**Hand-over after the visit to the tank-cleaning contractor**

The customer runs vacuum trucks from several depots. Its crews still climb into oil tanks, silos and digesters to guide the suction hose by hand. They want a remote-controlled tracked robot that does this on the tank floor while everybody stays outside. They will take 30 a year.

**Getting in and out**
- It passes, assembled, through a 400 mm round manhole in a roof or a wall.
- At most 1200 mm long and 100 kg.
- It is hoisted in. Any single lifting point must hold the whole machine.
- If it dies inside, a rope drags it back with up to 2450 N, leading up to the manhole at as much as 30 degrees.

**Work**
- It trails a DN 80 suction hose with ball-and-socket lever couplings, up to 20 m from the manhole. The truck pulls 0.9 bar of vacuum. The hose can tug with 1000 N.
- It clears a strip at least 280 mm wide, travels at 5 km/h and turns on the spot.
- Floor plates lap over each other, in steps up to 10 mm high. Grit and stones will get into the tracks, which must stay on.

**Supply**
- Two reversible oil circuits from the customer's valve bank outside the tank, each 9 l/min at 140 bar with peaks of 175 bar.
- 3/8 inch flat-face couplers to ISO 16028. The umbilical includes an earth wire.

**Surroundings**
- Explosive vapour is always possible: Zone 0, no surface above 135 °C.
- Oil, water and abrasive sludge, from -20 to +60 °C.

**Upkeep**
- Depot fitters must be able to change worn tracks and track wheels with hand tools.

---

## What the manhole and the vapour decide

The 400 mm ring sets the cross-section; length is freer. A track loop 220 mm high can reach only √(200² − 110²) = 167 mm from the centre plane. Zone 0 is simplest to meet with nothing electric on board, so both oil circuits go to the tracks and every other setting is made by hand.

Load cases, at a design mass of 91 kg:
- Drive: 100 N m per track, 130 N m at peak pressure.
- Recovery: 2450 N on the tow plate, level or 30° upward.
- Hose: 1000 N on the coupling.
- Nozzle tip against a wall: 670 N, the tracks' push at a grip of about 0.75.
- Buried nozzle: 0.09 N/mm² × (310 × 58 − 5150 mm²) = 1.15 kN, taken as 1200 N.
- Lifting: 1000 N on either ring or on the tow plate, the weight of the 100 kg allowed. As is usual for lifting gear, each must also hold four times that without breaking: 4 × 100 × 9.81 = 3.9 kN.

## Motors longer than half the machine's width

| Choice | Taken | Alternative | Why it loses |
|---|---|---|---|
| Motors | One at the front, one at the rear, turned opposite ways | Back to back on one axis | Shaft ends at 137 + 54 = 191 mm from the centre, beyond the 167 mm limit |
| Suction pipe | Above the gap between the tracks | In the gap | The gap is 65 mm, the pipe 80 mm, and both motors cross it |
| Sweeping | Fixed nozzle, swung by steering | Powered swinging nozzle | Needs a third oil circuit |
| Recoil | Spring held captive | Spring acting on the track | Would hold 1.7 kN in each run of the belt all the time |

The tracks are 130 mm wide, with 22 links of 72 mm. Each motor body reaches into the opposite track's loop. The right running gear is the left one turned half round, so both sides share their pieces.

## Driving without a gearbox

A 50 cm³ orbital motor turns each seven-tooth sprocket directly. One turn moves 504 mm of track, so 165 rpm gives 4.99 km/h and uses 165 × 0.05 = 8.3 l/min.

The whole weight on one track at a grip of 1 needs 91 × 9.81 × 0.0802 = 72 N m, against 100 N m rated. At 130 N m the 25 mm shaft sees 42 MPa in torsion, before allowing for its keyway. The motor's own bearings carry the sprocket; their load must be checked against the motor's shaft chart. Closed valve ports act as the brake, though leakage lets it creep on a slope.

## A track that yields to stones but not to the motor

The belt pull at peak is 130 / 0.0802 = 1.62 kN. Two runs pull the idler with 3.24 kN. The recoil spring is held at 26 mm × 133 N/mm ≈ 3.45 kN, so that a stone moves it but driving does not. The margin is only 6%, or 0.1 kN a run for the track's own tension, so each spring must be measured; hung with the 5 mm of sag set at assembly, a run pulls with up to 50 × 0.54² / (8 × 0.005) ≈ 360 N, and if more than 0.1 kN of that is left while driving, the spring must be held tighter. After 8 mm it stops, at 4.5 kN. That frees 16 mm of track, while the sprocket's teeth need π × 15 = 47 mm to ride out.

Take-up is separate: a nut on the idler's rod gives 26 mm, or 52 / 1584 = 3.3% of the loop. With the side plate off and the nuts backed off, the idler slides back 30 mm. This frees 60 mm, and the guide horns need π × 18 = 57 mm to pass over it.

The idler's 18 mm rim runs between the horns, in line with the belt's 40 mm windows. Alone, it would let the belt drop 75 − √(75² − 20²) = 2.7 mm into each window. Seven treads on each side of the rim carry the rubber beside the windows, and the horns mesh between them.

The idler turns on two sealed 6204 bearings and each of the four road rollers on two 6202s. Lip seals run on hardened sleeves. A plastic slide carries each top run.

## The spine between the tracks

Two 8 mm plates stand 30 mm apart. Cross ribs 20 mm thick pass through them and carry the motor plates, guides and side plates. Welding moves the motor plates, so their seats are cut afterwards, through windows in the spine.

At the rear, a 10 mm bulkhead ties the spine's upper and lower chords to the tow plate, so that the frame, not the oil tubes, carries most of the recovery pull. Two folding rings in the front rib and the tow plate lift it level. From the tow plate alone it hangs nose down for a roof manhole.

At 3.9 kN the lifting points stay far below the 500 MPa at which their stainless steel breaks:
- A ring pulled sideways acts 8.5 mm off the 4 mm side plate, so 12.5 mm off the rib, and prises on the rib's edge, 10 mm from the middle of its M10 shank. The shank sees 3900 × 12.5 / 10 = 4.9 kN, or 84 MPa, and 67 MPa of shear. Its 16 mm of thread in the rib then sees about 4900 / 250 = 20 MPa, more than when pulled straight.
- One eye of the tow plate, pulled straight up, bends the plate's corner along a slanting line 96 mm long, 20 mm from the eye: 3900 × 20 / (96 × 8² / 6) = 76 MPa.
- That pull prises the plate off the spine over the bulkhead's edge. The last 40 mm of one spine plate's weld, with a throat of 3 mm, would alone see 3900 × 20 / 30 / (40 × 3) = 22 MPa.

## Nozzle and suction path

The nozzle's mouth is 310 mm wide and its lips stand 12 mm above the floor. Five notches in the rear lip leave about 3000 mm² open if it settles on the floor. A band clamp holds the neck on a spigot with 8 mm of height adjustment. An M8 screw in a slot keeps it square and takes the vacuum's pull if the clamp slips. A wall at one tip twists it with 670 × 145 = 97 N m, or 2.5 kN on the screw; clamp and slot are still to be worked out for that. The pipe clears the track lugs by 8.9 mm, or 6.5 mm when a track floats inward.

## Oil lines and earth

Two bent 10 × 1.5 mm tubes serve the rear motor; two hoses run between the spine plates to the front one. All end at the bulkhead, behind the tracks, where a spanner reaches every nut. Each motor has one coupler socket and one plug, so its two lines can't be swapped. An earth stud on the tow plate takes the umbilical's wire.

## Materials and processes for thirty a year

This volume suits cutting, turning and welding, without dies or moulds.

| Pieces | Material | Process | What it asks of the shape |
|---|---|---|---|
| Spine, ribs, motor plates, bulkhead, tow plate | 304 | Laser, TIG | Slots and tenons that locate the welds |
| Sprockets, side plates, saddles, caps | 304 | Laser | Flat outlines; sprockets bored afterwards |
| Idlers, rollers, hubs, spring seats, roller axles | 304 | Turning | Idler treads freed by milling |
| Idler axles, seal sleeves | 420 | Turning, hardening, grinding | Short ground seats |
| Sliders | 420 | Turning | Bar bought hardened |
| Idler arms | 304 | Milling | Blade and axle bore in one set-up |
| Spring tubes | Phosphor bronze | Turning | Drilled from both ends |
| Pipe, elbows | 316 | Sawn tube, TIG | Flat mitres |
| Nozzle | 316, 3 mm sheet; tube neck | Laser, folding, sawing, TIG | Straight bends |
| Top slides | HDPE, static-dissipative | Milling | Slot for expansion |
| Bolt guards | HDPE, static-dissipative | Turning | Room for a socket spanner round the sunk head |
| Recoil springs | Spring steel | Coiling, painting | Closed ends |

Bought: tracks, motors, bearings, seals, springs' nuts, couplers, lifting rings, band clamp and coupling cup.

## Building it and changing a track

1. Weld the frame, machine the motor seats and passivate.
2. Fit motors, oil lines, front post and the welded pipe.
3. Fit rollers, springs, idlers, slides and sprockets.
4. Draw the idlers back, lay on the tracks, and tension until the lifted lower run sags 5 mm.
5. Fit side plates, bolt guards, rings and nozzle. HDPE creeps under the bolts, so thread locker must hold them; if the plates still work loose, the guards need steel sleeves.

A track change repeats steps 4 and 5 on one side, with the nozzle left on. Changing a motor also means removing the other side's track and idler.

## Check against the brief

| Target | Verdict |
|---|---|
| 400 mm manhole | Met, tightly: with rings folded it needs 391 mm, or 395 mm if both tracks float outward, led straight in. To be tested hanging from the tow plate, where it tilts, and with the hose coupled, as its levers stand outside the cup |
| 1200 mm long | Met: 1064 mm, clamp to couplers |
| 100 kg | Met by calculation: the pieces' volumes and catalogue weights add up to about 91 kg, the design mass, which leaves 9 kg for the guards still missing. To be weighed |
| One lifting point holds all | By calculation each holds 3.9 kN. To be proof-lifted; the rings themselves are rated 300 kg each |
| Recovery at 2450 N | Not shown: the spine's chords, the welds and the oil tubes' share must be worked out, then tested |
| Hose tug of 1000 N | Met in the pipe: 2 MPa pulled straight and 1000 × 67 / 9320 = 7 MPa sideways, where 316 yields at about 200. Welds and saddles to be worked out and tested |
| 20 m reach | Missed with a full hose: at a grip of 0.5 the pull is only 446 N, while the 100 kg of water in 20 m of hose drag with 0.5 × 100 × 9.81 = 490 N. The hose needs carriers on swivelling, static-dissipative wheels that pass the manhole; their drag, also sideways and over laps, is to be tested |
| 280 mm strip | The mouth is 310 mm wide; pick-up at its ends to be tested |
| 5 km/h, turning on the spot | Speed 4.99 km/h by calculation, if leakage stays within the supply. Turning to be tested: the tracks bear over 540 mm but stand only 195 mm apart, so at equal grip scrubbing has a lever of 540 / 4 = 135 mm against the drive's 195 / 2 = 98 mm, and they must slip a lot. If that fails, the rollers must sit lower, to shorten what bears |
| 10 mm laps | Met for single laps crossed squarely with new lugs: the lips pass 2 mm over them, and as it tips over an edge at its middle, they drop 224 × 10 / 270 = 8 mm of their 12. Closely spaced laps, slanting crossings or worn lugs need the raised setting |
| Tracks stay on | 16 mm of slack against 47 mm; to be tested with stones |
| Oil supply | 8.3 of 9 l/min, which leaves 0.7 for leakage. To be tested. At 175 bar the tubes see 17.5 × 10 / (2 × 1.5) = 58 MPa; the motors' and couplers' pressure ratings must be confirmed |
| Hose, oil and earth connections | Met: DN 80 cup, ISO 16028 couplers, earth stud. Suction at 0.9 bar to be tested |
| Nobody in the tank | Open: it is steered from outside, but the model has no camera or lamp. How the driver sees must be agreed with the customer |
| Zone 0, 135 °C | Missed so far: the steel nozzle, its clamp, the lifting rings and the tail with its couplers can strike sparks on walls and stones, so all need guards of static-dissipative HDPE, which will wear, must pass the manhole and must leave the 12 mm gap and the way to the couplers free. The side plates' bolts have theirs: bare, their heads would stand 8.4 mm proud, but in guards 20 mm high they lie 5.6 mm deep. Nothing electric on board; assessment, also of stones caught between steel sprockets and links, and heat test to be done |
| -20 to +60 °C, sludge | To be tested |
| Hand-tool upkeep | Met for tracks, sprockets and complete idlers, though a new track's horns have only 3 mm to spare, which is to be tried. Rollers come off too, but need new sealing caps; new bearings need a press |

Weak spots still open:
- The rigid nozzle has no skids. The floor may rise by only atan(12/224) = 3° ahead of it, or 5° when raised, so the robot cannot drive onto a steeper ramp, nor off its foot. If the customer's tanks have such ramps, it needs a hinged nozzle on skids.
- Hard lumps taller than the lip gap are pushed along, not sucked up; the customer must say how large they get. Above 20 mm, the gap at the highest setting, the front lip needs notches.
- The throat under the neck is 50 × 76 mm, narrower than the pipe's 76 mm bore. If it clogs, the nozzle must be made deeper.
- Sprockets and idlers are unhardened wear parts. Should trials wear them too fast, they must be of hardened 420.

The model that follows doesn't yet have the hose carriers or the guards against sparks on nozzle, clamp, rings and tail. The robot can't be released before both are done.

design.py (build123d, millimetres) builds the pieces and their assembly, and ends with product, the parts list, where each made piece names the folder of its shop programs. Its other words: bodies: what moves as one, the first standing still; joins: how the copies of a body hold; joints: a tree, each at 0 in the pose drawn; stops: copies that meet at the end of a range; couples: gears, screws, belts and cables; rolls: how it runs on the floor; springs: their two ends; cables: drawn only; order: each copy with the way it comes from, and how far; show: about six seconds of the product at work; along: threaded on before the wire is fixed; yearly: how many are made in a year; spec: the ratings, loads, sizes and flows of such a product; drives: what moves each axis; tools: tool points with their payload. Part 1 of 3:

FILE: design.py
"""Hydraulic crawler that vacuums sludge from tanks. It drives toward -y; its left side faces +x.

The right running gear is the left one turned half round, so the left motor stands at the rear and the right one at the front.
Sizes named ..._X run rearward from the robot's middle, ..._Y to its right, and ..._OUT outward from its centre plane.
"""
import math

from build123d import *


# Tracks
PITCH, LINKS, TEETH = 72, 22, 7
AXLE_X = (LINKS - TEETH) * PITCH / 4
AXLE_Z = 110  # also the radius over the lugs
PITCH_R = TEETH * PITCH / (2 * math.pi)
WIDTH, TRACK_W = 325, 130
TRACK_OUT, TRACK_INNER = (WIDTH - TRACK_W) / 2, WIDTH / 2 - TRACK_W
WHEEL_R, BELT_EDGE_R, BELT_R, RUNWAY_W = 75, 79, 93, 92
WINDOW_L, WINDOW_W = 40, 22  # open right through, so that the sprocket's teeth push the sludge out
SIPES, SIPE_PITCH, SIPE_W, SIPE_DEPTH = 16, 7, 2, 1.2  # fine grooves over the lugs' crowns
LUG_INSET = 0.5
FLUTES, FLUTE_PITCH, FLUTE_X = 3, 5, 10  # ribbing on each lug's end, which runs on down the belt's edge
FLUTE = [(64, 81), (63, 96), (62, 104), (70, 104), (70, 81)]  # its section: across the track, radius
HORN_T, HORN_H, HORN_FOOT, HORN_TIP = 8, 18, 28, 12
LUG = {  # outline of half a lug at three radii: the flanks are hollow, and the end narrows
    86: [(-30, -4), (30, -4), (35, 20), (33, 64.8), (-15, 64.8), (-24, 30)],
    98: [(-15, -4), (15, -4), (24, 20), (21, 64), (-1, 64), (-8, 30)],
    AXLE_Z: [(-10, -4), (10, -4), (19, 20), (16, 62), (5, 62), (-3, 30)],
}

# Frame, heights from the axles
SPINE_OUT, SPINE_T, SPINE_END, SPINE_HALF = 15, 8, 354, 70
EAR_TOP, EAR_L, RAMP_L, NOSE_LOW, CHORD_X = 90, 24, 36, -46, 157
TAIL_TOP, TIE_TOP = -60, 64  # where the chords under and over the rear motor end, both welded to the bulkhead
MOTOR_WAY_FROM, MOTOR_WAY_TO, MOTOR_WAY_HALF, MOTOR_WAY_R = 157, 338, 51, 15  # the cutter of the motors' seats works through these ways, 1 clear
REAR_WAY_FROM = 201  # 2 clear, as welding draws the motor plate toward this end; this way runs on to the bulkhead, for the oil lines
HOSE_WAY = (200, 64, 14)  # length, height, rise
RIB_X, RIB_T, RIB_HALF, RIB_SHOULDER, RIB_END_HALF, RIB_TAPER, RIB_PAD = 137, 20, 45, 6, 35, 35, 10
RIB_TOP, RIB_SLOT_W, RIB_RELIEF, RIB_RELIEF_X = RIB_HALF + RIB_PAD, 27, (32, 54, 10), -51
RIB_POCKET, RIB_POCKET_AT = (34, 22, 8), (101, -22)
SLOT_PLAY = 0.3
POST_T, POST_TOP, POST_BOLT_Z, POST_LOW_BOLT_Z = 20, 68, 45, -22
POST_X = SPINE_END - POST_T / 2
SADDLE_BOLT_Z, SADDLE_GAP = 80, 1
BULKHEAD_X, BULKHEAD_T, BULKHEAD_W, BULKHEAD_TOP, BULKHEAD_R = 440, 10, 94, 66, 24  # behind the tracks, where spanners reach every nut
TENON_W, TENON_SHORT = 40, 2
TOW_FROM, TOW_NECK, TOW_END, TOW_STEM_W, TOW_HEAD_W = 110, 415, 490, 52, 150  # its stem runs on past the rib, and stiffens the spine's tail
TOW_EYE_D, TOW_EYE_AT, EARTH_AT = 20, (470, 55), (428, 60)

# Front bracket
BRACKET_W, BRACKET_T, BRACKET_LOW, BRACKET_TOP = 38, 5, -48, 77
BRACKET_SCREW_Z = (60, -34)

# Side plates
PLATE_T, PLATE_R, PLATE_WAIST, PLATE_BOLT_Z = 4, 70, 62, 22
PLATE_SHORT = 6  # the idler's end stands back, so that the belt is still 6 clear of it at full recoil
PLATE_OUT = WIDTH / 2 - PLATE_T
DROP_R, DROP_TIP = 22, 33
PLATE_BOLTS = [(-RIB_X, -PLATE_BOLT_Z), (RIB_X, -PLATE_BOLT_Z), (RIB_X, PLATE_BOLT_Z)]
GUARD_D, GUARD_T, GUARD_FLOOR, GUARD_SINK_D = 36, 20, 6, 25  # the bolts' heads are sunk in these, so that they can't strike sparks; a socket spanner goes in

# Lifting rings, both in the front rib
EYE_AT, EYE_TILT, EYE_SHANK = (-RIB_X, PLATE_BOLT_Z), 10, 20  # so tilted, the rings fold 3 clear of the bolt guards
EYE_COLLAR_D, EYE_COLLAR_T, EYE_LUG_W, EYE_LUG_R, EYE_HINGE = 25, 3, 11, 7.5, 8.5
RING_R, RING_WIRE, RING_KNEE_R, RING_PLAY = 19, 9, 6, 0.2
RING_LEAN = math.degrees(math.asin((EYE_LUG_W / 2 + RING_PLAY) / (RING_R - RING_KNEE_R)))
RING_TOP = RING_KNEE_R + (RING_R - RING_KNEE_R) * math.cos(math.radians(RING_LEAN)) + RING_R
RING_FOLD = math.degrees(math.acos((RING_WIRE / 2 - EYE_HINGE) / RING_TOP))

# Orbital motor, 50 cm3: SAE A two-bolt flange, 25 mm keyed shaft, G1/2 ports
MOTOR_OUT, MOTOR_L, MOTOR_FLANGE_T, MOTOR_FLANGE_R, MOTOR_EAR_R = 59, 137, 14, 48, 12
PILOT_D, PILOT_L, MOTOR_BOLT_X = 82.5, 8, 53.2
MOTOR_NECK_D, MOTOR_NECK_L, GEROTOR_AF, GEROTOR_D, COVER_BOLT_R = 80, 85, 87, 98, 40
PORT_FACE, PORT_Z, PORT_PAD = 44, 18, (70, 32)
SHAFT_D, SHAFT_L, SHAFT_SHOULDER, SHAFT_COLLAR_D = 25, 54, 11, 30
KEY_W, KEY_H, KEY_L, KEY_SUNK, KEYWAY_DEPTH, KEY_AT = 8, 7, 32, 4, 3.3, 33
MOUNT_T, MOUNT_R, MOUNT_BORE, MOUNT_FACING, MOUNT_SEAT = 15, 65, 82.6, 1, (134, 100)
MOUNT_OUT, MOUNT_WINDOW, MOUNT_WINDOW_X = MOTOR_OUT - MOUNT_FACING, (32, 62, 8), -93  # a spanner reaches the hose nuts through this window
MOUNT_L = AXLE_X - RIB_X - RIB_T / 2

# Sprocket and hub
SPROCKET_T, TOOTH_R, TOOTH_FOOT, TOOTH_TIP, TOOTH_ROUND, ROOT_ROUND = 15, 90, 36, 16, 5, 4
SPROCKET_HOLE_D, SPROCKET_HOLE_R, MUD_NOTCH_W, MUD_NOTCH_DEPTH, SPROCKET_EASE = 18, 61, 12, 9, 1
HUB_D, HUB_L, HUB_NOSE_D, HUB_NOSE_L, HUB_FLANGE_D, HUB_SCREW_R, HUB_PLAY = 56, 71, 40, 8, 96, 39, 0.04
HUB_OUT = MOTOR_OUT + SHAFT_SHOULDER
HUB_SEAT = TRACK_OUT - SPROCKET_T / 2 - HUB_OUT
HUB_CAP_T, HUB_CAP_SCREW_R, HUB_CAP_TAP = 8, 20, 15

# Idler on two sealed 6204 bearings. Its lip seal faces the sludge and runs on a hardened sleeve
B6204 = (20, 28.6, 47, 14)  # bore, inner ring, outside, width
SEAT_PRESS = 0.02  # the outer rings turn, so their seats are N7; the inner rings are pushed on h6 seats
IDLER_BORE = B6204[2] - SEAT_PRESS
IDLER_OUT, IDLER_W, IDLER_HUB_D, IDLER_L, IDLER_EDGE = 82, 18, 62, 47.5, 2
IDLER_FLOOR, IDLER_SEAT, IDLER_RECESS_D = 3, 8, 41
IDLER_RIM = TRACK_OUT - IDLER_W / 2 - IDLER_OUT
IDLER_HOLE_D, IDLER_HOLE_R = 25, 50
TREAD_W, TREAD_T, TREAD_ARC = 8.5, 8, 18  # a tread on each side of every window; the inner ones stay 2 clear of the other side's motor
TREAD_R, TREAD_GROOVE = WHEEL_R - TREAD_T / 2, 1.5  # the groove lets the rim's lead-in for the horns run all round; the idler is renewed when it has worn away
IDLER_FACES = [(IDLER_RIM, -1), (IDLER_RIM + IDLER_W, 1)]  # the rim's two sides, and the way that each looks
BORE_CLIP_GROOVE, BORE_CLIP_SLOT, BORE_CLIP_T = 49.5, 1.85, 1.75  # DIN 472
IDLER_CLIP = IDLER_SEAT + 2 * B6204[3]
SEAL_W, SLEEVE_D, SLEEVE_NOSE = 7, 30, 2
STUB_HEAD_D, STUB_HEAD_L, STUB_PLAY, STUB_TAP, STUB_RELIEF_D, STUB_RELIEF_L = 26, 4, 0.04, 28, 19.4, 1.5
ARM_OUT, ARM_T, ARM_R = 131, 13, 28
ARM_FOOT_X, ARM_FOOT_L, ARM_FOOT_Z, ARM_FOOT_H = 77, 16, (-14, 42), 53  # the foot scrapes the idler's rim and treads
ARM_HEEL_X, ARM_HEEL_T = 41, 8  # the blade is thicker next to the foot, round the stop screw's seat
SLEEVE_L = ARM_OUT - IDLER_OUT - IDLER_CLIP
STUB_L = STUB_HEAD_L + 2 * B6204[3] + SLEEVE_L + ARM_T - 0.5

# Tensioner: the idler's arm stands on a rod that slides in one rib and in the spring tube. A nut on the rod bears on the tube's head and jacks the idler out
GUIDE_X, GUIDE_Z = -RIB_X - RIB_T / 2, 19  # high enough for the rollers to slide on beneath the spring
SLIDER_X = ARM_FOOT_X + ARM_FOOT_L - AXLE_X
DRAW_BACK = GUIDE_X - SLIDER_X  # only to fit a track, with the nuts backed off and the side plate off: 60 of slack, where the horns need 57 to pass over the idler
TAKE_UP = 26  # 3.3% of the loop, for a track that has grown and wheels that have worn
BUSH, BUSH_PLAY, BUSH_PRESS = (30, 34), 0.1, 0.06  # ISO 4379, s6 in H7
JACK, JACK_RELIEF_D, JACK_RELIEF_L = (20, 1.5), 17.7, 3
JOURNAL_L, JACK_RUN_OUT, JACK_TO, SLIDER_L = DRAW_BACK + RIB_T + TAKE_UP, 6, 182, 322
JACK_FROM = JOURNAL_L + JACK_RUN_OUT
JACK_NUT, LOCK_NUT = (30, 18), (30, 10)  # across flats, height
STOP_OUT, STOP_Z, STOP_D, STOP_HOLE = 134, 2, 12, 12.3  # a shoulder screw keeps the idler upright, and its head ends the take-up; it goes in beside the spring
STOP_SUNK, STOP_THREAD_L, STOP_TAP = 24, 16, 19  # its shoulder is bedded deep in the arm, so that steering doesn't bend its thread
STOP_L, STOP_HEAD = STOP_SUNK + JOURNAL_L, (18, 8)

# Recoil: the spring is held captive on its tube, so it doesn't load the track, and gives only to more than the drive can pull
COIL_WIRE, COIL_OD, COILS, COIL_FREE, COIL_FITTED = 10, 54, 9, 166, 140  # 133 N/mm: 3.45 kN as held, 4.5 kN at the stop; 130 N m on the sprocket pulls the idler with 3.24 kN
RECOIL = 8  # then the tube's shoulder lands on the seat: 16 of slack, where the teeth need 47 to ride out, and the horns stay 3 clear of the other side's motor
SEAT_FLANGE_T, SEAT_BORE, SEAT_PLAY, COIL_COLLAR_T, COIL_COLLAR_PLAY = 3, 28, 0.2, 5, 0.4
SEAT_X = RIB_X - RIB_T / 2
COIL_X = SEAT_X - SEAT_FLANGE_T - COIL_FITTED
CORE_HEAD_D, CORE_HEAD_T, CORE_LAND_D, CORE_LAND_L, CORE_WAIST_D = 38, 5, 32, 20, 26  # the spring tube; its two lands centre the spring
CORE_BORE, CORE_BORE_L, CORE_GUIDE, TAIL_PLAY = 20.5, 120, 18, 0.3
RETAINER, RETAINER_NUT, RETAINER_RELIEF_D, RETAINER_PROUD = (24, 1.5), (36, 12), 21.7, 2
CORE_X = COIL_X - COIL_COLLAR_T - CORE_HEAD_T
CORE_STOP, CORE_NECK = COIL_X + COIL_FITTED - RECOIL - CORE_X, SEAT_X + RIB_T - CORE_X
CORE_L = CORE_NECK + RETAINER_NUT[1] + RETAINER_PROUD
JACK_TAIL_D = CORE_GUIDE - TAIL_PLAY

# Road rollers on two sealed 6202 bearings, sealed as the idlers are, and the slide under the top run
B6202 = (15, 21.4, 35, 11)
ROLLER_SEAT_D = B6202[2] - SEAT_PRESS
ROLLER_X, ROLLER_R, ROLLER_HALF, ROLLER_GAP_HALF, ROLLER_WAIST_D = 90, 33, 45, 21.5, 27
ROLLER_Z = ROLLER_R - WHEEL_R
ROLLER_SEAT, ROLLER_RECESS_D, ROLLER_RECESS_L, ROLLER_BORE, ROLLER_EDGE = 25.5, 29, 1, 18, 1
PIN_D, PIN_END, PIN_RELIEF_D, PIN_SPACER_D, PIN_FLOAT = 20, 137, 14.5, 26, 0.2
SHIELD_D, SHIELD_T, SHIELD_GAP, SHIELD_ROOT, SLEEVE_LEAD, SLEEVE_GLUE = 44, 2.5, 0.5, 0.6, (0.5, 1), 0.04  # the sleeve's flange keeps grit off the seal
PIN_SHOULDER, PIN_BEARING = TRACK_OUT - ROLLER_HALF - SHIELD_GAP - SHIELD_T, TRACK_OUT - ROLLER_SEAT - B6202[3]
PIN_CLIP = TRACK_OUT + ROLLER_SEAT + B6202[3] + PIN_FLOAT
PIN_RELIEF = (PIN_BEARING + B6202[3] + 1, PIN_CLIP - B6202[3] - 1)
ROLLER_SLEEVE_L = PIN_BEARING - PIN_SHOULDER
SHAFT_CLIP_GROOVE, SHAFT_CLIP_SLOT = 14.3, 1.1  # DIN 471
SLIDE_HALF, SLIDE_W, SLIDE_RAMP, SLIDE_SINK = 165, 18, (18, 8), 5
SLIDE_H = WHEEL_R - RIB_TOP
SLIDE_SHRINKS, SLIDE_GROWS = 2, 6  # one screw fixes the slide; the other stands in a slot, for cold, heat and swelling in oil
SLIDE_SLOT_X, SLIDE_SLOT_L = RIB_X + (SLIDE_SHRINKS - SLIDE_GROWS) / 2, SLIDE_SHRINKS + SLIDE_GROWS

# Suction pipe, DN 80
PIPE_D, PIPE_WALL, PIPE_END, NECK_X = 80, 2, 375, -475
ELBOW_Z = 150
ELBOW = [(75, 70), (45, 40), (15, 30)]  # slope and length of each segment, from the collar upward; the pipe is raised to stand 9 clear of the lugs, and 6.5 when a track floats inward
KINKS = [(NECK_X + sum(l * math.cos(math.radians(a)) for a, l in ELBOW[:k]), ELBOW_Z + sum(l * math.sin(math.radians(a)) for a, l in ELBOW[:k])) for k in range(4)]
PIPE_Z, PIPE_L = KINKS[3][1], PIPE_END - KINKS[3][0]
MITRES = [90 - ELBOW[0][0], (ELBOW[0][0] - ELBOW[1][0]) / 2, (ELBOW[1][0] - ELBOW[2][0]) / 2, ELBOW[2][0] / 2]
SOCKET_D, SOCKET_OD = 80.2, 85
CUP_D, CUP_L, CUP_SOCKET_L, CUP_WALL, CUP_FLARE, CUP_ROUND = 110, 56, 10, 2, 14, 16  # socket of a DN 80 lever coupling, Bauer type
CUP_RIM_L, CUP_LEDGE, CUP_RING = 12, 4, (92, 7)  # the hose's claws hook behind the rolled rim, and its ball seats on the O-ring in it

# Neck: its slit end is clamped on the collar's spigot. A screw in the spigot's slot keeps it square and carries it
NECK_D, NECK_BORE, NECK_TOP, NECK_RAISE = 85, 81, 132, 8  # DIN 11850 tube, DN 80; it can be set higher as the lugs wear
SLIT_W, SLIT_L, SLIT_Y = 4, 28, 26
COLLAR_Z = NECK_TOP + NECK_RAISE
COLLAR_RING, SPIGOT_L, SPIGOT_D, SPIGOT_CUT = ELBOW_Z - COLLAR_Z, 60, 80.7, (22, 33)  # cut back in front, clear of the tongue
NECK_SCREW_Z, NECK_SLOT_W, NECK_SLOT_L = 91, 8.4, NECK_RAISE + 8
NECK_SLOT_Z = NECK_SCREW_Z + NECK_RAISE / 2 - COLLAR_Z
BOSS_D, BOSS_L, BOSS_PILOT_D, BOSS_PILOT_L, BOSS_HOLE = 16, 7.5, 11.8, 1.5, 12
BAND_T, BAND_H, BAND_Z, TRUNNION_D, TRUNNION_AT, CLAMP_HEAD_Y = 1.2, 21, 121, 12, (-49, 19), 31
BAND_BEAD_W, BAND_BEAD_H, BAND_BEAD_ARC = 15, 2.5, 210

# Nozzle; its lips pass over the 10 mm laps of a tank's floor
NOZZLE_X, NOZZLE_W, NOZZLE_DEPTH, NOZZLE_H, FLOOR_GAP = -462, 320, 64, 47, 12
VENTS, VENT_PITCH, VENT_W, VENT_H, VENT_R = 5, 50, 34, 18, 6  # notches in the rear lip, so that it can't suck itself shut on the floor
SHEET, BEND_R, SHOULDER_ANGLE, TONGUE_ANGLE = 3, 3, 36, 30
NOZZLE_TOP_HALF = NOZZLE_W / 2 - NOZZLE_H / math.tan(math.radians(SHOULDER_ANGLE))
HOOD_W = NOZZLE_DEPTH - 2 * SHEET
HOOD_BRIDGE = 7.5  # left behind the throat, to join the hood's two wings
NECK_AHEAD = NOZZLE_X - NECK_X
NECK_FRONT = HOOD_W / 2 - NECK_AHEAD  # from the neck's axis to the front wall
NECK_Z = FLOOR_GAP + NOZZLE_H
NECK_L = NECK_TOP - NECK_Z
WEDGE_Z = (BEND_R + SHEET) * math.tan(math.radians(TONGUE_ANGLE / 2))

# Oil lines
G12, G38 = (20.96, 1.814), (16.66, 1.337)  # major diameter and pitch
BONDED_G12, BONDED_G38 = (21.5, 28.6, 2.5), (17.3, 23.8, 2)  # each seals on the outer face of an ISO 1179 port
OIL_WAY, BULKHEAD_HOLE, COUPLER_Z = 9, 19.5, 24
TUBE_Y, HOSE_Y = -26, 18  # the hoses' ends stay inside the right track when it is taken up
PORT_STUD_L, FITTING_HEX_L, STUD_L, ENGAGED, SWIVEL_L = 14, 10, 12, 9.5, 19
UNION_NUT_AF, UNION_NUT_L, UNION_NUT_GAP = 24, 6, 4  # a nut on each side of the bulkhead: a union sets itself to its tube by 3 each way along and 1.4 across
HOSE_D, HOSE_END_L, HOSE_BOW, LANE_Z, PLUG_L, SOCKET_L = 15, 51, 52, 54, 52, 60
PORT_X = AXLE_X + PORT_FACE + BONDED_G12[2]
UNION_X, SWIVEL_X = BULKHEAD_X + BULKHEAD_T + UNION_NUT_L + UNION_NUT_GAP, BULKHEAD_X - UNION_NUT_L - UNION_NUT_GAP
STEM_L, STEM_THREAD, STEM_CONE_D = 45, 11, 13.5
STEM_CONE_L = (STEM_CONE_D - OIL_WAY) / 2 / math.tan(math.radians(30))
STEM_COLLAR_D, STEM_COLLAR_L, STEM_HEX, STEM_HEX_L, STEM_RELIEF_D, STEM_RELIEF_L = 29, 5, 22, 26, 18.2, 3
TUBE_D, TUBE_WALL, TUBE_BEND_R, TUBE_ANGLE, NIPPLE_D, NIPPLE_L = 10, 1.5, 20, 50, 14, 5
TUBE_X = PORT_X + FITTING_HEX_L + STUD_L - ENGAGED + SWIVEL_L
TUBE_L, TUBE_OFFSET = SWIVEL_X - SWIVEL_L - TUBE_X, math.hypot(TUBE_Y, COUPLER_Z - PORT_Z)
TUBE_SLANT = (TUBE_OFFSET - 2 * TUBE_BEND_R * (1 - math.cos(math.radians(TUBE_ANGLE)))) / math.sin(math.radians(TUBE_ANGLE))
TUBE_LEG = (TUBE_L - TUBE_SLANT * math.cos(math.radians(TUBE_ANGLE))) / 2 - TUBE_BEND_R * math.sin(math.radians(TUBE_ANGLE))
GROMMET_T, GROMMET_SQUEEZE, GROMMET_SLIT = 12, 0.7, 1

# Metric screws: clearance hole, pitch, hexagon across flats, hexagon head's height, nut's height
CLEAR = {6: 6.6, 8: 9, 10: 11, 12: 13.5}
COARSE = {6: 1, 8: 1.25, 10: 1.5, 12: 1.75}
HEXAGON = {6: (10, 4, 5.2), 8: (13, 5.3, 6.8), 10: (16, 6.4, 8.4), 12: (18, 7.5, 10.8)}
WASHER = {6: (6.4, 12, 1.6), 10: (10.5, 20, 2)}  # ISO 7089
AXLE_WASHER = (13, 35, 5)  # DIN 6340
SPRING_WASHER = (12.2, 18, 2.5)  # DIN 7980, for socket screws
LEAD_IN = 0.5

UP = (Align.CENTER, Align.CENTER, Align.MIN)
DOWN = (Align.CENTER, Align.CENTER, Align.MAX)


def polar(r, degrees):
    return r * math.cos(math.radians(degrees)), r * math.sin(math.radians(degrees))


def touch(point, r, way):
    """Where a line from the point touches the circle about the origin; way 1 is anticlockwise of it."""
    return polar(r, math.degrees(math.atan2(point[1], point[0]) + way * math.acos(r / math.hypot(*point))))


def wrap(a, ra, b, rb):
    """The outline of a band round two circles."""
    way = math.degrees(math.atan2(b[1] - a[1], b[0] - a[0]))
    lean = math.degrees(math.acos((ra - rb) / math.dist(a, b)))
    with BuildSketch(mode=Mode.PRIVATE) as band:
        Polygon(*[Vector(c) + Vector(polar(r, way + s * lean)) for c, r, s in ((a, ra, -1), (b, rb, -1), (b, rb, 1), (a, ra, 1))], align=None)
        for centre, r in ((a, ra), (b, rb)):
            with Locations(centre):
                Circle(r)
    return band.sketch


def near(vertices, *points):
    return [v for v in vertices if any(math.dist((v.X, v.Y), p) < 0.01 for p in points)]


def rims(part, *circles):
    """The circular edges about Z with these diameters and heights."""
    return [e for e in part.edges().filter_by(GeomType.CIRCLE) for d, z in circles if abs(2 * e.radius - d) < 0.01 and (e.arc_center - Vector(0, 0, z)).length < 0.01]


def tapped(d, depth):
    """A blind tapped hole down from z = 0, with its core drilled three pitches deeper."""
    core, deep = (d - COARSE[d]) / 2, depth + 3 * COARSE[d]
    with BuildPart(mode=Mode.PRIVATE) as hole:
        with BuildSketch(Plane.XZ):
            Polygon((0, 0), (0, -deep - 0.6 * core), (core, -deep), (core, -depth), (d / 2, -depth), (d / 2, 0), align=None)
        revolve(axis=Axis.Z)
    return hole.part


# ---------------------------------------------------------------- frame


def make_spine_plate():
    end, half, way = SPINE_END, SPINE_HALF, MOTOR_WAY_HALF
    crotch = REAR_WAY_FROM + way  # the rear way starts no sooner than the motor's seat needs, which keeps the chords short
    fork = [(crotch, -way), (crotch, way)]
    with BuildPart() as plate:
        with BuildSketch() as flat:
            Polygon((BULKHEAD_X, -half), (BULKHEAD_X, TAIL_TOP), (end, -way), *fork, (BULKHEAD_X, way), (BULKHEAD_X, TIE_TOP), (end, EAR_TOP), (CHORD_X, EAR_TOP),
                    (CHORD_X - RAMP_L, half), (EAR_L + RAMP_L - end, half), (EAR_L - end, EAR_TOP), (-end, EAR_TOP), (-end, NOSE_LOW), (RAMP_L - end, -half), align=None)
            fillet([v for v in flat.vertices() if v not in near(flat.vertices(), *fork, (end, -way))], 2)
            with Locations((crotch, 0)):
                Circle(way, mode=Mode.SUBTRACT)
            with Locations((-(MOTOR_WAY_FROM + MOTOR_WAY_TO) / 2, 0)):  # the front motor passes through here
                SlotOverall(MOTOR_WAY_TO - MOTOR_WAY_FROM, 2 * way, mode=Mode.SUBTRACT)
            with Locations((-MOTOR_WAY_FROM - way, 0)):
                RectangleRounded(2 * way, 2 * way, MOTOR_WAY_R, mode=Mode.SUBTRACT)
            with Locations((0, HOSE_WAY[2])):
                SlotOverall(*HOSE_WAY[:2], mode=Mode.SUBTRACT)
            with Locations((-RIB_X, RIB_PAD / 2), (RIB_X, RIB_PAD / 2)):
                Rectangle(RIB_T + SLOT_PLAY, RIB_HALF + RIB_TOP + SLOT_PLAY, mode=Mode.SUBTRACT)
            with Locations((-ROLLER_X, ROLLER_Z), (ROLLER_X, ROLLER_Z)):
                Circle((PIN_D + SLOT_PLAY) / 2, mode=Mode.SUBTRACT)
            with Locations(*POST_BOLTS, *SADDLE_BOLTS):
                Circle(CLEAR[8] / 2, mode=Mode.SUBTRACT)
        extrude(amount=SPINE_T)
    return plate.part


POST_BOLTS = [(-POST_X, POST_BOLT_Z), (-POST_X, POST_LOW_BOLT_Z)]
SADDLE_BOLTS = [(-POST_X, SADDLE_BOLT_Z), (POST_X, SADDLE_BOLT_Z)]
PLATE_TAP, SLIDE_TAP = 24, 12
RIB_END_HOLES = [(s, y) for s in (-1, 1) for y in (-PLATE_BOLT_Z, PLATE_BOLT_Z)]  # end, height
BUSH_AT, SEAT_AT, STOP_AT = (-TRACK_OUT, GUIDE_Z), (TRACK_OUT, GUIDE_Z), (-STOP_OUT, STOP_Z)


def rib_outline():
    foot = [(SPINE_OUT, -RIB_HALF - RIB_SHOULDER), (SPINE_OUT, -RIB_HALF), (PLATE_OUT - RIB_TAPER, -RIB_HALF), (PLATE_OUT, -RIB_END_HALF)]
    half = foot + [(PLATE_OUT, RIB_END_HALF), (PLATE_OUT - RIB_TAPER, RIB_HALF), (TRACK_INNER + RIB_PAD, RIB_HALF), (TRACK_INNER, RIB_TOP), (SPINE_OUT, RIB_TOP), (SPINE_OUT, RIB_TOP + RIB_SHOULDER)]
    with BuildSketch(mode=Mode.PRIVATE) as flat:
        Polygon(*half, *[(-x, y) for x, y in half[::-1]], align=None)
        with Locations((-TRACK_OUT, RIB_HALF), (TRACK_OUT, RIB_HALF)):  # pads for the top slides, between the track's horns
            Rectangle(SLIDE_W, 2 * RIB_PAD)
        with Locations((RIB_RELIEF_X, 0)):
            RectangleRounded(*RIB_RELIEF, mode=Mode.SUBTRACT)
        with Locations(*[(s * RIB_POCKET_AT[0], RIB_POCKET_AT[1]) for s in (-1, 1)]):
            RectangleRounded(*RIB_POCKET, mode=Mode.SUBTRACT)
        SlotCenterToCenter(2 * PORT_Z, RIB_SLOT_W, rotation=90, mode=Mode.SUBTRACT)  # the hose ends pass through
        with Locations((MOUNT_OUT + MOUNT_T / 2, 0)):  # mortise for the motor plate
            Rectangle(MOUNT_T + SLOT_PLAY, TENON_W + SLOT_PLAY, mode=Mode.SUBTRACT)
    return flat.sketch


def make_cross_rib():
    with BuildPart() as rib:
        extrude(rib_outline(), amount=RIB_T)
        for at, d in ((BUSH_AT, BUSH[1]), (SEAT_AT, BUSH[1]), (STOP_AT, STOP_HOLE)):
            with Locations(at):
                Hole(d / 2)
        chamfer([e for e in rib.edges().filter_by(GeomType.CIRCLE) if e.radius == BUSH[1] / 2 and e.arc_center.Z < 1], LEAD_IN)
        with Locations(*[Location((s * PLATE_OUT, y, RIB_T / 2), (0, s * 90, 0)) for s, y in RIB_END_HOLES]):
            add(tapped(10, PLATE_TAP), mode=Mode.SUBTRACT)
        with Locations(*[Location((s * TRACK_OUT, RIB_TOP, RIB_T / 2), (-90, 0, 0)) for s in (-1, 1)]):
            add(tapped(6, SLIDE_TAP), mode=Mode.SUBTRACT)
    return rib.part


def mount_outline():
    with BuildSketch(mode=Mode.PRIVATE) as flat:
        top, bottom = (-MOUNT_L, RIB_HALF), (-MOUNT_L, -RIB_HALF)
        Polygon(touch(top, MOUNT_R, -1), top, bottom, touch(bottom, MOUNT_R, 1), align=None)
        Circle(MOUNT_R)
        with Locations((-MOUNT_L, 0)):  # tenon in the rib
            Rectangle(RIB_T - TENON_SHORT, TENON_W, align=(Align.MAX, Align.CENTER))
        with Locations((MOUNT_WINDOW_X, 0)):
            RectangleRounded(*MOUNT_WINDOW, mode=Mode.SUBTRACT)
    return flat.sketch


def make_motor_plate():
    """Seat, pilot and threads are cut after welding, through the spine's windows."""
    with BuildPart() as plate:
        extrude(mount_outline(), amount=MOUNT_T)
        with BuildSketch():
            SlotOverall(*MOUNT_SEAT)
        extrude(amount=MOUNT_FACING, mode=Mode.SUBTRACT)
        Hole(MOUNT_BORE / 2)  # SAE A pilot
        chamfer(rims(plate, (MOUNT_BORE, MOUNT_FACING)), LEAD_IN)
        with GridLocations(2 * MOTOR_BOLT_X, 0, 2, 1):
            Hole(12 / 2)
    return plate.part


def make_roller_axle():
    """Its middle is a spacer between the spine plates, which sets it square and in line with the tracks."""
    seat, relief, groove = B6202[0] / 2, PIN_RELIEF_D / 2, SHAFT_CLIP_GROOVE / 2
    first, second = PIN_RELIEF
    with BuildPart() as axle:
        with BuildSketch(Plane.XZ):
            Polygon((0, 0), (PIN_SPACER_D / 2, 0), (PIN_SPACER_D / 2, SPINE_OUT), (PIN_D / 2, SPINE_OUT), (PIN_D / 2, PIN_SHOULDER), (seat, PIN_SHOULDER), (seat, first),
                    (relief, first + 1), (relief, second - 1), (seat, second), (seat, PIN_CLIP), (groove, PIN_CLIP), (groove, PIN_CLIP + SHAFT_CLIP_SLOT), (seat, PIN_CLIP + SHAFT_CLIP_SLOT),
                    (seat, PIN_END), (0, PIN_END), align=None)
        revolve(axis=Axis.Z)
        chamfer(rims(axle, (PIN_D, PIN_SHOULDER), (B6202[0], PIN_END)), LEAD_IN)
        mirror(about=Plane.XY)
    return axle.part


def tow_outline():
    half = [(TOW_FROM, -TOW_STEM_W / 2), (TOW_NECK, -TOW_STEM_W / 2), (TOW_NECK, -TOW_HEAD_W / 2), (TOW_END, -TOW_HEAD_W / 2)]
    with BuildSketch(mode=Mode.PRIVATE) as flat:
        Polygon(*half, *[(x, -y) for x, y in half[::-1]], align=None)
        fillet(flat.vertices(), 8)
        with Locations(*[(TOW_EYE_AT[0], s * TOW_EYE_AT[1]) for s in (-1, 1)]):  # eyes for the recovery bridle and the umbilical's anchor
            Circle(TOW_EYE_D / 2, mode=Mode.SUBTRACT)
        with Locations((BULKHEAD_X + BULKHEAD_T / 2, 0)):  # mortise for the bulkhead
            Rectangle(BULKHEAD_T + SLOT_PLAY, TENON_W + SLOT_PLAY, mode=Mode.SUBTRACT)
    return flat.sketch


def make_tow_plate():
    with BuildPart() as plate:
        extrude(tow_outline(), amount=SPINE_T)
        with Locations(EARTH_AT):
            Hole(6 / 2)
    return plate.part


def make_front_post():
    """Flat bar along Y, bolted between the spine plates; its outer face is z = 0."""
    with BuildPart() as bar:
        with Locations((0, NOSE_LOW)):
            Box(2 * SPINE_OUT, POST_TOP - NOSE_LOW, POST_T, align=(Align.CENTER, Align.MIN, Align.MAX))
        with Locations(*[Location((0, y, -POST_T / 2), (0, 90, 0)) for _, y in POST_BOLTS]):
            Hole(8 / 2)
        with Locations(*[(0, y) for y in BRACKET_SCREW_Z]):
            Hole(8 / 2)
    return bar.part


def make_bulkhead():
    """It ties the spine's upper chords to the lower ones and the tow plate. The unions float in its holes until their nuts are drawn tight."""
    with BuildPart() as plate:
        with BuildSketch() as flat:
            with Locations((0, -SPINE_HALF)):
                Rectangle(BULKHEAD_W, SPINE_HALF + BULKHEAD_TOP, align=(Align.CENTER, Align.MIN))
                Rectangle(TENON_W, SPINE_T - TENON_SHORT, align=(Align.CENTER, Align.MAX))
            fillet(flat.vertices().group_by(Axis.Y)[-1], BULKHEAD_R)
            with Locations(*[(y, z) for z, y in LINES]):
                Circle(BULKHEAD_HOLE / 2, mode=Mode.SUBTRACT)
        extrude(amount=BULKHEAD_T)
    return plate.part


def make_front_bracket():
    with BuildPart() as bracket:
        with BuildSketch():
            with Locations((0, (BRACKET_LOW + BRACKET_TOP) / 2)):
                RectangleRounded(BRACKET_W, BRACKET_TOP - BRACKET_LOW, 5)
            with Locations(*[(0, y) for y in BRACKET_SCREW_Z]):
                Circle(CLEAR[8] / 2, mode=Mode.SUBTRACT)
        extrude(amount=BRACKET_T)
    return bracket.part


def make_side_plate():
    """The idler's end is -x."""
    dip, middle, half = PLATE_R - PLATE_WAIST, PLATE_SHORT / 2, AXLE_X - PLATE_SHORT / 2
    lean = 2 * math.degrees(math.atan(dip / half))  # where the waist's arc runs into the round ends
    x, y = half - PLATE_R * math.sin(math.radians(lean)), PLATE_R * math.cos(math.radians(lean))
    tip = (-DROP_TIP, 0)
    with BuildPart() as plate:
        with BuildSketch():
            with BuildLine():
                for s in (-1, 1):
                    ThreePointArc((middle + s * x, -s * y), (middle + s * (half + PLATE_R), 0), (middle + s * x, s * y))
                    ThreePointArc((middle + s * x, s * y), (middle, s * PLATE_WAIST), (middle - s * x, s * y))
            make_face()
            with PolarLocations(AXLE_X, 2):  # drop-shaped windows over the axle screws
                Circle(DROP_R, mode=Mode.SUBTRACT)
                Polygon((0, 0), touch(tip, DROP_R, -1), tip, touch(tip, DROP_R, 1), align=None, mode=Mode.SUBTRACT)
            with Locations(*PLATE_BOLTS, EYE_AT):
                Circle(CLEAR[10] / 2, mode=Mode.SUBTRACT)
        extrude(amount=PLATE_T)
    return plate.part


def make_bolt_guard():
    """It lies on the side plate at z = 0. The bolt's washer bears on its floor."""
    with BuildPart() as guard:
        Cylinder(GUARD_D / 2, GUARD_T, align=UP)
        chamfer(rims(guard, (GUARD_D, GUARD_T)), 2)
        Hole(CLEAR[10] / 2)
        with Locations((0, 0, GUARD_FLOOR)):
            Cylinder(GUARD_SINK_D / 2, GUARD_T, align=UP, mode=Mode.SUBTRACT)
    return guard.part


# ---------------------------------------------------------------- drive


def sprocket_outline():
    root = math.sqrt(WHEEL_R**2 - (TOOTH_FOOT / 2) ** 2)
    with BuildSketch(mode=Mode.PRIVATE) as flat:
        Circle(WHEEL_R)
        with PolarLocations(0, TEETH):
            Polygon((0, 0), (root, -TOOTH_FOOT / 2), (TOOTH_R, -TOOTH_TIP / 2), (TOOTH_R, TOOTH_TIP / 2), (root, TOOTH_FOOT / 2), align=None)
        fillet([v for v in flat.vertices() if math.hypot(v.X, v.Y) > TOOTH_R], TOOTH_ROUND)
        fillet([v for v in flat.vertices() if abs(math.hypot(v.X, v.Y) - WHEEL_R) < 0.01], ROOT_ROUND)
        with PolarLocations(WHEEL_R, TEETH, start_angle=180 / TEETH):  # sludge under a link escapes sideways through these notches
            SlotOverall(2 * MUD_NOTCH_DEPTH, MUD_NOTCH_W, mode=Mode.SUBTRACT)
        with PolarLocations(SPROCKET_HOLE_R, TEETH):  # to lighten it
            Circle(SPROCKET_HOLE_D / 2, mode=Mode.SUBTRACT)
    return flat.sketch


HUB_SCREWS = [polar(HUB_SCREW_R, 360 / TEETH * (k + 0.5)) for k in range(TEETH)]
HUB_CAP_SCREWS = [(0, -HUB_CAP_SCREW_R), (0, HUB_CAP_SCREW_R)]


def make_sprocket():
    with BuildPart() as wheel:
        extrude(sprocket_outline(), amount=SPROCKET_T)
        Hole(HUB_D / 2)
        chamfer(rims(wheel, (HUB_D, 0)), SPROCKET_EASE)
        with Locations(*HUB_SCREWS):
            Hole(CLEAR[8] / 2)
    return wheel.part


def make_sprocket_hub():
    pilot = HUB_D - HUB_PLAY
    with BuildPart() as hub:
        with BuildSketch(Plane.XZ):
            Polygon((SHAFT_D / 2, 0), (HUB_NOSE_D / 2, 0), (HUB_NOSE_D / 2, HUB_NOSE_L), (HUB_FLANGE_D / 2, HUB_NOSE_L), (HUB_FLANGE_D / 2, HUB_SEAT),
                    (pilot / 2, HUB_SEAT), (pilot / 2, HUB_L), (SHAFT_D / 2, HUB_L), align=None)
        revolve(axis=Axis.Z)
        chamfer(rims(hub, (SHAFT_D, 0), (HUB_NOSE_D, 0), (HUB_FLANGE_D, HUB_NOSE_L), (HUB_FLANGE_D, HUB_SEAT), (pilot, HUB_L)), LEAD_IN)
        Box(SHAFT_D / 2 + KEYWAY_DEPTH, KEY_W, HUB_L, align=(Align.MIN, Align.CENTER, Align.MIN), mode=Mode.SUBTRACT)  # DIN 6885 keyway
        with Locations(*HUB_SCREWS):
            Hole(8 / 2)
        with Locations(*[(x, y, HUB_L) for x, y in HUB_CAP_SCREWS]):
            add(tapped(8, HUB_CAP_TAP), mode=Mode.SUBTRACT)
    return hub.part


def make_hub_cap():
    with BuildPart() as cap:
        with BuildSketch():
            Circle(HUB_D / 2 + 3)
            with Locations((0, 0), *HUB_CAP_SCREWS):
                Circle(CLEAR[8] / 2, mode=Mode.SUBTRACT)
        extrude(amount=HUB_CAP_T)
    return cap.part


def make_port_stem():
    """G1/2 into the front motor, G3/8 with a 60 degree cone for a hose. It brings the hose's nut out to the motor plate's window."""
    stud, relief, collar, tube, bore, ease = G12[0] / 2, STEM_RELIEF_D / 2, STEM_COLLAR_D / 2, G38[0] / 2, OIL_WAY / 2, 2 * LEAD_IN
    with BuildPart() as stem:
        with BuildSketch(Plane.XZ):
            Polygon((bore, -PORT_STUD_L), (stud - ease, -PORT_STUD_L), (stud, ease - PORT_STUD_L), (stud, -STEM_RELIEF_L), (relief, -STEM_RELIEF_L), (relief, 0), (collar, 0),
                    (collar, STEM_COLLAR_L), (tube, STEM_COLLAR_L), (tube, STEM_L - ease), (tube - ease, STEM_L), (STEM_CONE_D / 2, STEM_L), (bore, STEM_L - STEM_CONE_L), align=None)
        revolve(axis=Axis.Z)
        with BuildSketch(Plane.XY.offset(STEM_COLLAR_L)):
            RegularPolygon(STEM_HEX / 2, 6, major_radius=False)
            Circle(bore, mode=Mode.SUBTRACT)
        extrude(amount=STEM_HEX_L)
    return stem.part


def make_oil_tube():
    """From the rear motor to the bulkhead, along Z and stepping toward +x."""
    with BuildPart() as tube:
        with BuildLine(Plane.XZ):
            leg = Line((0, 0), (0, TUBE_LEG))
            bend = JernArc(leg @ 1, leg % 1, TUBE_BEND_R, -TUBE_ANGLE)
            slant = Line(bend @ 1, bend @ 1 + (bend % 1) * TUBE_SLANT)
            bend = JernArc(slant @ 1, slant % 1, TUBE_BEND_R, TUBE_ANGLE)
            Line(bend @ 1, (TUBE_OFFSET, TUBE_L))
        with BuildSketch():
            Circle(TUBE_D / 2)
            Circle(TUBE_D / 2 - TUBE_WALL, mode=Mode.SUBTRACT)
        sweep()
    return tube.part


def make_hose_grommet():
    """Slit, so that it goes on over both hoses and keeps them off the rib's edges."""
    with BuildPart() as grommet:
        with BuildSketch():
            SlotCenterToCenter(2 * PORT_Z, RIB_SLOT_W + 2 * GROMMET_SQUEEZE, rotation=90)
            with PolarLocations(PORT_Z, 2, start_angle=90):
                Circle(HOSE_D / 2, mode=Mode.SUBTRACT)
                Rectangle(RIB_SLOT_W, GROMMET_SLIT, align=(Align.MIN, Align.CENTER), mode=Mode.SUBTRACT)
        extrude(amount=GROMMET_T)
    return grommet.part


# ---------------------------------------------------------------- idler and tensioner


def make_idler():
    """The rim carries the links and guides the horns. The treads carry the belt along both sides of its windows; the horns mesh between them and keep them in step."""
    hub, seat, root = IDLER_HUB_D / 2, IDLER_BORE / 2, WHEEL_R - IDLER_EDGE
    groove = [(WHEEL_R, -IDLER_EDGE), (root, 0), (root, TREAD_GROOVE), (WHEEL_R - LEAD_IN, TREAD_GROOVE), (WHEEL_R, TREAD_GROOVE + LEAD_IN)]
    edge = [(WHEEL_R, TREAD_W - LEAD_IN), (WHEEL_R - LEAD_IN, TREAD_W), (WHEEL_R, TREAD_W)]
    with BuildPart() as wheel:
        with BuildSketch(Plane.XZ):
            Polygon((0, 0), (hub, 0), (hub, IDLER_RIM), (WHEEL_R, IDLER_RIM), (WHEEL_R, IDLER_RIM + IDLER_W), (hub, IDLER_RIM + IDLER_W), (hub, IDLER_L), (seat, IDLER_L),
                    (seat, IDLER_SEAT), (IDLER_RECESS_D / 2, IDLER_SEAT), (IDLER_RECESS_D / 2, IDLER_FLOOR), (0, IDLER_FLOOR), align=None)
            with Locations((0, IDLER_CLIP)):
                Rectangle(BORE_CLIP_GROOVE / 2, BORE_CLIP_SLOT, align=Align.MIN, mode=Mode.SUBTRACT)
        revolve(axis=Axis.Z)
        chamfer(rims(wheel, (IDLER_HUB_D, 0), (IDLER_HUB_D, IDLER_L), (2 * seat, IDLER_L)), LEAD_IN)
        for z, way in IDLER_FACES:
            with BuildSketch(Plane.XY.offset(z)):
                with BuildLine(mode=Mode.PRIVATE):
                    arc = CenterArc((0, 0), TREAD_R, -TREAD_ARC / 2, TREAD_ARC)
                with PolarLocations(0, TEETH, start_angle=180):
                    SlotArc(arc, TREAD_T)
            extrude(amount=way * TREAD_W)
            with BuildSketch(Plane.XZ):
                for cut in (groove, edge):
                    Polygon(*[(r, z + way * h) for r, h in cut], align=None)
            revolve(axis=Axis.Z, mode=Mode.SUBTRACT)
        with PolarLocations(IDLER_HOLE_R, TEETH, start_angle=180):  # under the treads, so that the horns always meet a full flank
            Hole(IDLER_HOLE_D / 2)
    return wheel.part


def make_idler_axle():
    start, seats = STUB_HEAD_L + STUB_RELIEF_L, STUB_HEAD_L + 2 * B6204[3]
    with BuildPart() as axle:
        Cylinder(STUB_HEAD_D / 2, STUB_HEAD_L, align=UP)
        Cylinder(STUB_RELIEF_D / 2, seats, align=UP)
        with Locations((0, 0, start)):
            Cylinder(B6204[0] / 2, seats - start, align=UP)
            Cylinder((B6204[0] - STUB_PLAY) / 2, STUB_L - start, align=UP)
        chamfer(rims(axle, (B6204[0] - STUB_PLAY, STUB_L), (STUB_HEAD_D, 0)), LEAD_IN)
        with Locations((0, 0, STUB_L)):
            add(tapped(12, STUB_TAP), mode=Mode.SUBTRACT)
    return axle.part


def make_seal_sleeve():
    """Its nose bears on the inner ring only, its full end on the arm."""
    with BuildPart() as sleeve:
        Cylinder(SLEEVE_D / 2, SLEEVE_L, align=UP)
        Hole(B6204[0] / 2)
        chamfer(rims(sleeve, (SLEEVE_D, 0)), SLEEVE_NOSE)
        chamfer(rims(sleeve, (SLEEVE_D, SLEEVE_L)), LEAD_IN)
    return sleeve.part


ARM_ROD_AT, ARM_STOP_AT = (GUIDE_Z, TRACK_OUT - ARM_OUT), (STOP_Z, STOP_OUT - ARM_OUT)


def arm_outline():
    low, top = ARM_FOOT_Z
    foot = [(ARM_FOOT_X, low), (ARM_FOOT_X + ARM_FOOT_L, low), (ARM_FOOT_X + ARM_FOOT_L, top), (ARM_FOOT_X, top)]
    with BuildSketch(mode=Mode.PRIVATE) as flat:
        Circle(ARM_R)
        Polygon(touch(foot[0], ARM_R, -1), *foot, touch(foot[3], ARM_R, 1), align=None)
    return flat.sketch


def make_idler_arm():
    low, top = ARM_FOOT_Z
    with BuildPart() as arm:
        extrude(arm_outline(), amount=ARM_T)
        extrude(arm_outline(), amount=-ARM_HEEL_T)
        with Locations((ARM_HEEL_X, 0)):
            Box(2 * ARM_FOOT_X, 2 * ARM_FOOT_X, ARM_HEEL_T, align=(Align.MAX, Align.CENTER, Align.MAX), mode=Mode.SUBTRACT)
        with Locations((ARM_FOOT_X, low)):
            Box(ARM_FOOT_L, top - low, ARM_FOOT_H, align=(Align.MIN, Align.MIN, Align.MAX))
        Hole(B6204[0] / 2)
        chamfer(rims(arm, (B6204[0], 0)), LEAD_IN)
        with Locations(Plane.YZ.offset(ARM_FOOT_X + ARM_FOOT_L)):
            with Locations(ARM_ROD_AT):
                Hole(JACK[0] / 2, ARM_FOOT_L)
            with Locations(ARM_STOP_AT):
                CounterSinkHole(STOP_D / 2, STOP_D / 2 + LEAD_IN, STOP_SUNK, counter_sink_angle=90)
            with Locations((*ARM_STOP_AT, -STOP_SUNK)):
                add(tapped(10, STOP_TAP), mode=Mode.SUBTRACT)
    return arm.part


def make_slider():
    """Stud for the arm, journal, thread for the tension nuts, and a tail that is guided in the spring tube."""
    r, root, journal, tail = JACK[0] / 2, JACK_RELIEF_D / 2, (BUSH[0] - BUSH_PLAY) / 2, JACK_TAIL_D / 2
    with BuildPart() as rod:
        with BuildSketch(Plane.XZ):
            Polygon((0, -ARM_FOOT_L), (root, -ARM_FOOT_L), (r, r - root - ARM_FOOT_L), (r, -JACK_RELIEF_L), (root, -JACK_RELIEF_L), (root, 0), (journal, 0), (journal, JOURNAL_L),
                    (r, JOURNAL_L), (r, JACK_TO - r + tail), (tail, JACK_TO), (tail, SLIDER_L), (0, SLIDER_L), align=None)
        revolve(axis=Axis.Z)
        chamfer(rims(rod, (2 * journal, JOURNAL_L), (JACK_TAIL_D, SLIDER_L)), 2 * LEAD_IN)
    return rod.part


def make_recoil_spring():
    return make_ring(COIL_OD - 2 * COIL_WIRE, COIL_OD, COIL_FITTED)

def make_spring_tube():
    """Head for the tension nut, lands for the spring, a shoulder that ends the recoil, a neck that slides in the seat, and the retaining nut's thread."""
    head, land, waist, neck = CORE_HEAD_D / 2, CORE_LAND_D / 2, CORE_WAIST_D / 2, (SEAT_BORE - SEAT_PLAY) / 2
    r, root, bore, guide = RETAINER[0] / 2, RETAINER_RELIEF_D / 2, CORE_BORE / 2, CORE_GUIDE / 2
    first, second, relief = CORE_HEAD_T + CORE_LAND_L, CORE_STOP - CORE_LAND_L, CORE_NECK + JACK_RELIEF_L
    with BuildPart() as tube:
        with BuildSketch(Plane.XZ):
            Polygon((bore, 0), (head, 0), (head, CORE_HEAD_T), (land, CORE_HEAD_T), (land, first), (waist, first), (waist, second), (land, second), (land, CORE_STOP),
                    (neck, CORE_STOP), (neck, CORE_NECK), (root, CORE_NECK), (root, relief), (r, relief), (r, CORE_L),
                    (guide, CORE_L), (guide, CORE_BORE_L + 0.6 * (bore - guide)), (bore, CORE_BORE_L), align=None)
        revolve(axis=Axis.Z)
        chamfer(rims(tube, (CORE_HEAD_D, 0), (CORE_BORE, 0), (CORE_LAND_D, CORE_STOP), (2 * neck, CORE_NECK)), LEAD_IN)
        chamfer(rims(tube, (RETAINER[0], CORE_L)), 2 * LEAD_IN)
    return tube.part


def make_spring_seat():
    """It lies on the rib at z = 0. The retaining nut bears on its spigot's end."""
    spigot = BUSH[1] - SEAT_PLAY
    with BuildPart() as seat:
        Cylinder(spigot / 2, RIB_T, align=DOWN)
        Cylinder(COIL_OD / 2, SEAT_FLANGE_T, align=UP)
        Hole(SEAT_BORE / 2)
        chamfer(rims(seat, (spigot, -RIB_T)), LEAD_IN)
    return seat.part


def make_spring_collar():
    return make_ring(CORE_LAND_D + COIL_COLLAR_PLAY, COIL_OD, COIL_COLLAR_T)


def make_roller_sleeve():
    """The seal's track, which can be renewed on the welded axle."""
    bore, track = (B6202[0] + SLEEVE_GLUE) / 2, PIN_D / 2
    with BuildPart() as sleeve:
        with BuildSketch(Plane.XZ):
            Polygon((bore, 0), (SHIELD_D / 2, 0), (SHIELD_D / 2, SHIELD_T), (track, SHIELD_T), (track, ROLLER_SLEEVE_L - SLEEVE_LEAD[1]), (track - SLEEVE_LEAD[0], ROLLER_SLEEVE_L),
                    (bore, ROLLER_SLEEVE_L), align=None)
        revolve(axis=Axis.Z)
        chamfer(rims(sleeve, (2 * bore, 0)), LEAD_IN)
        fillet(rims(sleeve, (PIN_D, SHIELD_T)), SHIELD_ROOT)
    return sleeve.part


def make_roller():
    seat = ROLLER_SEAT_D / 2
    with BuildPart() as roller:
        with BuildSketch(Plane.XZ):
            Polygon((ROLLER_BORE / 2, 0), (ROLLER_WAIST_D / 2, 0), (ROLLER_WAIST_D / 2, ROLLER_GAP_HALF), (ROLLER_R, ROLLER_GAP_HALF), (ROLLER_R, ROLLER_HALF), (seat, ROLLER_HALF),
                    (seat, ROLLER_SEAT), (ROLLER_RECESS_D / 2, ROLLER_SEAT), (ROLLER_RECESS_D / 2, ROLLER_SEAT - ROLLER_RECESS_L), (ROLLER_BORE / 2, ROLLER_SEAT - ROLLER_RECESS_L), align=None)
        revolve(axis=Axis.Z)
        chamfer(rims(roller, (2 * ROLLER_R, ROLLER_HALF), (2 * ROLLER_R, ROLLER_GAP_HALF)), ROLLER_EDGE)
        chamfer(rims(roller, (2 * seat, ROLLER_HALF)), LEAD_IN)
        mirror(about=Plane.XY)
    return roller.part


SINK_D, SINK_BORE = 13.5, 14.5  # ISO 10642 M6


def slide_slot(width):
    with BuildSketch(mode=Mode.PRIVATE) as flat:
        with Locations((SLIDE_SLOT_X, 0)):
            SlotCenterToCenter(SLIDE_SLOT_L, width)
    return flat.sketch


def make_top_slide():
    seat = Plane.XY.offset(SLIDE_H - SLIDE_SINK)
    top = [(SLIDE_HALF, SLIDE_H - SLIDE_RAMP[1]), (SLIDE_HALF - SLIDE_RAMP[0], SLIDE_H)]
    with BuildPart() as slide:
        with BuildSketch(Plane.XZ):
            Polygon((-SLIDE_HALF, 0), (SLIDE_HALF, 0), *top, *[(-x, z) for x, z in top[::-1]], align=None)
        extrude(amount=SLIDE_W / 2, both=True)
        with Locations(seat * Pos(-RIB_X, 0)):
            CounterSinkHole(CLEAR[6] / 2, SINK_D / 2, counter_sink_angle=90)
            Cylinder(SINK_BORE / 2, SLIDE_SINK, align=UP, mode=Mode.SUBTRACT)
        extrude(slide_slot(CLEAR[6]), amount=SLIDE_H, mode=Mode.SUBTRACT)
        extrude(seat * slide_slot(SINK_BORE), amount=SLIDE_SINK, mode=Mode.SUBTRACT)
        extrude(seat * slide_slot(SINK_D), amount=(CLEAR[6] - SINK_D) / 2, taper=45, mode=Mode.SUBTRACT)
    return slide.part


# ---------------------------------------------------------------- suction pipe and nozzle


def mitred_tube(length, start, end):
    """Pipe along X, longest on its +y side."""
    a, b = PIPE_D * math.tan(math.radians(start)), PIPE_D * math.tan(math.radians(end))
    with BuildPart() as tube:
        with BuildSketch(Plane.YZ.offset(-PIPE_D)):
            Circle(PIPE_D / 2)
            Circle(PIPE_D / 2 - PIPE_WALL, mode=Mode.SUBTRACT)
        extrude(amount=length + 2 * PIPE_D)
        with BuildSketch():
            Polygon((a, -PIPE_D), (length - b, -PIPE_D), (length + b, PIPE_D), (-a, PIPE_D), align=None)
        extrude(amount=PIPE_D, both=True, mode=Mode.INTERSECT)
    return tube.part


def make_lower_elbow():
    return mitred_tube(ELBOW[0][1], *MITRES[0:2])


def make_middle_elbow():
    return mitred_tube(ELBOW[1][1], *MITRES[1:3])


def make_upper_elbow():
    return mitred_tube(ELBOW[2][1], *MITRES[2:4])


def make_pipe():
    return mitred_tube(PIPE_L, MITRES[3], 0)


SADDLE_DROP = PIPE_Z - AXLE_Z


def saddle_outline():
    half = [(SPINE_OUT, POST_TOP + SADDLE_GAP), (SPINE_OUT, EAR_TOP), (SPINE_OUT + SPINE_T, EAR_TOP), (SPINE_OUT + SPINE_T, SADDLE_DROP)]
    with BuildSketch(mode=Mode.PRIVATE) as flat:
        Polygon(*half, *[(-x, y) for x, y in half[::-1]], align=None)
        with Locations((0, SADDLE_DROP)):
            Circle(PIPE_D / 2, mode=Mode.SUBTRACT)
    return flat.sketch


def make_saddle():
    with BuildPart() as saddle:
        extrude(saddle_outline(), amount=POST_T)
        with Locations(Location((0, SADDLE_BOLT_Z, POST_T / 2), (0, 90, 0))):
            Hole(8 / 2)
    return saddle.part


def make_collar():
    """Its shoulder is z = 0, and the robot's rear is +x."""
    bore, ring = PIPE_D / 2 - PIPE_WALL, SOCKET_OD / 2
    with BuildPart() as collar:
        Cylinder(SPIGOT_D / 2, SPIGOT_L, align=DOWN)
        Cylinder(ring, COLLAR_RING, align=UP)
        Hole(bore)
        chamfer(rims(collar, (SPIGOT_D, -SPIGOT_L), (SOCKET_OD, COLLAR_RING)), LEAD_IN)
        with Locations((-SPIGOT_CUT[0], 0, -SPIGOT_L)):
            Box(ring, 2 * ring, SPIGOT_CUT[1], align=(Align.MAX, Align.CENTER, Align.MIN), mode=Mode.SUBTRACT)
        with BuildSketch(Plane.YZ):
            with Locations((0, NECK_SLOT_Z)):
                SlotOverall(NECK_SLOT_L, NECK_SLOT_W, rotation=90)
        extrude(amount=ring, mode=Mode.SUBTRACT)
    return collar.part


def make_nozzle_neck():
    with BuildPart() as neck:
        Cylinder(NECK_D / 2, NECK_L, align=UP)
        Hole(NECK_BORE / 2)
        with BuildSketch(Plane.YZ):
            with Locations((-SLIT_Y, NECK_L), (SLIT_Y, NECK_L)):
                SlotOverall(2 * SLIT_L, SLIT_W, rotation=90)
            with Locations((0, NECK_SCREW_Z - NECK_Z)):
                Circle(BOSS_HOLE / 2)
        extrude(amount=NECK_D, mode=Mode.SUBTRACT)
        with Locations(Location((-NECK_FRONT, 0, WEDGE_Z), (0, -TONGUE_ANGLE, 0))):  # the front wall's tongue closes this cut
            Box(NECK_D, 2 * NECK_D, 2 * NECK_D, align=(Align.MAX, Align.CENTER, Align.CENTER), mode=Mode.SUBTRACT)
    return neck.part


def make_neck_boss():
    with BuildPart() as boss:
        Cylinder(BOSS_D / 2, BOSS_L, align=UP)
        Cylinder(BOSS_PILOT_D / 2, BOSS_PILOT_L, align=DOWN)
        Hole(8 / 2)
    return boss.part


HOOD_LEG = NOZZLE_H / math.sin(math.radians(SHOULDER_ANGLE)) - SHEET / math.tan(math.radians(SHOULDER_ANGLE))
